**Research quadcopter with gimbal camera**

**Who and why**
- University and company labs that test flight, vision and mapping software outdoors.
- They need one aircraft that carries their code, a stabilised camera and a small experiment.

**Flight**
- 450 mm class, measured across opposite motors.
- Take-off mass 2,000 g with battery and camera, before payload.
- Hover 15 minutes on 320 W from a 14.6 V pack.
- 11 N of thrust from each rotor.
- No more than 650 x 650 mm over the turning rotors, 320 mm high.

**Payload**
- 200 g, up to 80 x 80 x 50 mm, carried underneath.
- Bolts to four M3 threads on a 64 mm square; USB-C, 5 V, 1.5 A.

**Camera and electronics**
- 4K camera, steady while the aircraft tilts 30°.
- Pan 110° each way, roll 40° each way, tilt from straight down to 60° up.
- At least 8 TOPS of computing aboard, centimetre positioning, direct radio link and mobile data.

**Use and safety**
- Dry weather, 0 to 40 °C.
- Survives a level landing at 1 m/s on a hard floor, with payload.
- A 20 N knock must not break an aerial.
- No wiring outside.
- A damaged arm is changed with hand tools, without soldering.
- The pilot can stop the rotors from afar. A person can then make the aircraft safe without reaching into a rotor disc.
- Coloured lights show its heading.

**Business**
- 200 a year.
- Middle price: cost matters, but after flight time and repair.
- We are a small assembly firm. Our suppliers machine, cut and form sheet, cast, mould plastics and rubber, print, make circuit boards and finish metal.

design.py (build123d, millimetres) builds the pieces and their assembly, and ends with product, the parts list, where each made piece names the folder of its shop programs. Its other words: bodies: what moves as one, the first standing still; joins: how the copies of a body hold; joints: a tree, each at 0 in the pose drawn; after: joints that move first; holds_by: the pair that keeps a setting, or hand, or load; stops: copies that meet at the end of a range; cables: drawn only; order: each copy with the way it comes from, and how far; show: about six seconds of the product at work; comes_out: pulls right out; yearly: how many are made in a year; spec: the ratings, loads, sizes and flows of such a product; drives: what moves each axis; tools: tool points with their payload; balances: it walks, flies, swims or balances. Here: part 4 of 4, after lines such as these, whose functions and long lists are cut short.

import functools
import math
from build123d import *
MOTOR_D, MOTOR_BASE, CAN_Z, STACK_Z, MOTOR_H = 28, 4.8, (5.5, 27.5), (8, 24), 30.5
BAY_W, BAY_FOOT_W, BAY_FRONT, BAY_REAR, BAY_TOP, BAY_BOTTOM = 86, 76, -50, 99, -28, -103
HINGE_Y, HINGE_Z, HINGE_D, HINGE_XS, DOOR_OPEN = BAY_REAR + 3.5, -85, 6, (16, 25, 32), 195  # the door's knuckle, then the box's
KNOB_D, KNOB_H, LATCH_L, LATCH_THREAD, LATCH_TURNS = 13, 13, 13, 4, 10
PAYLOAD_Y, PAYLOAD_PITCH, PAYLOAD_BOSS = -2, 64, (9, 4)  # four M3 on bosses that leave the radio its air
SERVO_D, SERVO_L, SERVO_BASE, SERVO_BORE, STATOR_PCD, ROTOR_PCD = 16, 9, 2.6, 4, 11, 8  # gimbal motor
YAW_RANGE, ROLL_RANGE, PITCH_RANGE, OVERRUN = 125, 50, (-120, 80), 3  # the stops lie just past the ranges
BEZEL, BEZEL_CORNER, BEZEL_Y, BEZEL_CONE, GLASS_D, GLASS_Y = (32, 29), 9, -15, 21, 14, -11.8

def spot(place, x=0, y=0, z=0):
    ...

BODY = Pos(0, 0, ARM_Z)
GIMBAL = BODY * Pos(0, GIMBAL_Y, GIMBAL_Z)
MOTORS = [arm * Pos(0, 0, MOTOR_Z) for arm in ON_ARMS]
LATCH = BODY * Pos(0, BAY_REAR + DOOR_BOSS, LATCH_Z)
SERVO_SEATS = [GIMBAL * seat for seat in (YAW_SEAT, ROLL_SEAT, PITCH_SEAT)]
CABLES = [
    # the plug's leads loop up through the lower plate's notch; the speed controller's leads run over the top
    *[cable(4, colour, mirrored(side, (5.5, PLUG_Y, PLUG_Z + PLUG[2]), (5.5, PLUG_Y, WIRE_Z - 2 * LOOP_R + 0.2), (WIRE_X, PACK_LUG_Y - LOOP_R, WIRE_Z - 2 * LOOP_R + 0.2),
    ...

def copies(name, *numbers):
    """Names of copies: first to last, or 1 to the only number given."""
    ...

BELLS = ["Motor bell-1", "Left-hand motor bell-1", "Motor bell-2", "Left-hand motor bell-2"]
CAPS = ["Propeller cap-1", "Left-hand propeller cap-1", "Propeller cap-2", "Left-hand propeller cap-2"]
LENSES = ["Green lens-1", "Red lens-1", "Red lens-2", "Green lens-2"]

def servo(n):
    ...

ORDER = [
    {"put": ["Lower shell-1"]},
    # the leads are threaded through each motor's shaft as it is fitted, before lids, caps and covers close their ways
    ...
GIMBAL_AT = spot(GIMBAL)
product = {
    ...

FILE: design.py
    "joins": [
        *[[cap, bell, "glue"] for cap, bell in zip(CAPS, BELLS)],  # thread locker, which a spanner undoes
        *[[f"Arm grommet-{n}", f"Arm socket-{n}", "press"] for n in (1, 2, 3, 4)],
        *[[f"{piece}-{n}", f"Motor pod-{n}", "glue"] for n in (1, 2, 3, 4) for piece in ("Arm tube", "Pod pin", "Antenna rod", "Dipole", "Lamp board")],
        *[[lens, f"Motor pod-{n}", "glue"] for n, lens in enumerate(LENSES, 1)],
        *[[f"{piece}-{n}", f"Skid tee-{n}", "glue"] for n in (1, 2) for piece in ("Leg tube", "Skid tube")],
        *[[f"Leg tube-{n}", f"Leg socket-{n}", "glue"] for n in (1, 2)],
        *[[pin, "Battery box-1", "glue"] for pin in copies("Hinge pin", 2)],
        *[[terminal, "Power board-1", "solder"] for terminal in copies("Power terminal", 4)],
        *[[f"Skid cap-{k}", f"Skid tube-{(k + 1) // 2}", "press"] for k in (1, 2, 3, 4)],
        *[[insert, "Lower shell-1", "press"] for insert in ["Door insert-1", *copies("Chin insert", 4)]],
        *[[insert, "Battery box-1", "press"] for insert in copies("Payload insert", 4)],
        ["Keeper insert-1", "Battery door-1", "press"],
        *[[insert, "Upper shell-1", "press"] for insert in copies("Shell insert", 4)],
        *[[pad, other, "glue"] for pad in copies("Controller pad", 4) for other in ("Upper plate-1", "Flight controller-1")],
        *[[damper, other, "snap"] for damper in copies("Damper", 4) for other in ("Chin-1", "Gimbal base-1")],
        # adhesive tape, which peels off for service
        *[[cap, "Yaw arm-1", "glue"] for cap in ["Duct lid-1", *copies("Drum cap", 2)]],
        *[[lid, "Fork-1", "glue"] for lid in copies("Fork lid", 2)],
        *[[small, "Lower shell-1", "glue"] for small in ("Compass-1", "Control receiver-1")],
        *[[coupler, "Lower plate-1", "glue"] for coupler in copies("Coax coupler", 2)],
        # the cooler and the thermal pads are self-adhesive
        ["Gimbal cooler-1", "Gimbal controller-1", "glue"], ["Chip pad-1", "Computer-1", "glue"], ["Camera pad-1", "Camera housing-1", "glue"],
        ["Door pad-1", "Battery door-1", "glue"],
        ["Camera glass-1", "Camera-1", "glue"],
        ["Idler outer ring-1", "Camera housing-1", "glue"],
        ["Idler inner ring-1", "Idler axle-1", "press"],
    ],
    "joints": [
        *[{"name": f"rotor {n}", "type": "hinge", "on": "frame", "moves": f"rotor {n}", "at": spot(motor, z=sum(STACK_Z) / 2), "axis": [0, 0, 1]} for n, motor in enumerate(MOTORS, 1)],
        {"name": "yaw", "type": "hinge", "on": "frame", "moves": "yaw arm", "at": spot(SERVO_SEATS[0], z=SERVO_L / 2), "axis": [0, 0, 1], "range": [-YAW_RANGE, YAW_RANGE]},
        {"name": "roll", "type": "hinge", "on": "yaw arm", "moves": "fork", "at": spot(SERVO_SEATS[1], z=SERVO_L / 2), "axis": [0, 1, 0], "range": [-ROLL_RANGE, ROLL_RANGE]},
        {"name": "pitch", "type": "hinge", "on": "fork", "moves": "head", "at": GIMBAL_AT, "axis": [-1, 0, 0], "range": list(PITCH_RANGE)},
        {"name": "door", "type": "hinge", "on": "frame", "moves": "door", "at": spot(BODY, 0, HINGE_Y, HINGE_Z), "axis": [-1, 0, 0], "range": [0, DOOR_OPEN],
         "after": {"door screw": 360 * LATCH_TURNS}, "holds_by": "hand"},
        # out of the shell's insert, the screw stays captive in the door
        {"name": "door screw", "type": "screw", "on": "frame", "moves": "door screw", "at": spot(LATCH), "axis": [0, 1, 0], "pitch": 0.5, "range": [0, 360 * LATCH_TURNS], "comes_out": True},
    ],
    "stops": [
        *[{"joint": "yaw", "at": side * (YAW_RANGE + OVERRUN), "between": ["Yaw arm-1", "Gimbal base-1"]} for side in (-1, 1)],
        *[{"joint": "pitch", "at": end + math.copysign(OVERRUN, end), "between": ["Camera housing-1", "Idler axle-1"]} for end in PITCH_RANGE],
        {"joint": "door", "at": DOOR_OPEN, "between": ["Battery door-1", "Battery box-1"]},
    ],
    # A rotor gives 11 N at 8,500 rpm for 0.196 N m, and 5.4 N in hover at 5,950 rpm for 0.096 N m.
    "drives": [
        *[{"joint": f"rotor {n}", "by": [f"Motor stator-{n}", f"Motor can-{n}"], "rated": 0.14, "peak": 0.2, "speed": 8500 * 6} for n in (1, 2, 3, 4)],
        *[{"joint": joint, "by": servo(n), "rated": 0.01, "peak": 0.02, "speed": 200} for n, joint in enumerate(("yaw", "roll", "pitch"), 1)],
    ],
    "tools": [{"on": "Camera bezel-1", "at": spot(GIMBAL, y=BEZEL_Y), "payload_kg": 0}, {"on": "Battery box-1", "at": spot(BODY, 0, PAYLOAD_Y, BAY_BOTTOM - PAYLOAD_BOSS[1]), "payload_kg": 0.2}],
    "balances": True,
    "cables": CABLES,
    "order": ORDER,
    "show": [
        {"move": {**{f"rotor {n}": (-1) ** (n + 1) * 1440 * step for n in (1, 2, 3, 4)}, "yaw": yaw, "roll": roll, "pitch": pitch}, "seconds": 1.2, "steady": True}
        for step, (yaw, roll, pitch) in enumerate([(0, 0, -90), (70, 0, -30), (-70, 0, -30), (0, 30, 20), (0, -30, 0), (0, 0, 0)], 1)],
    "spec": {"grams": 2000, "volts": 14.6, "watts": 320, "run_hours": 0.25,
             "loads": [{"on": f"Motor mount-{n}", "newtons": 11, "way": [0, 0, 1], "at": spot(motor)} for n, motor in enumerate(MOTORS, 1)]},
}
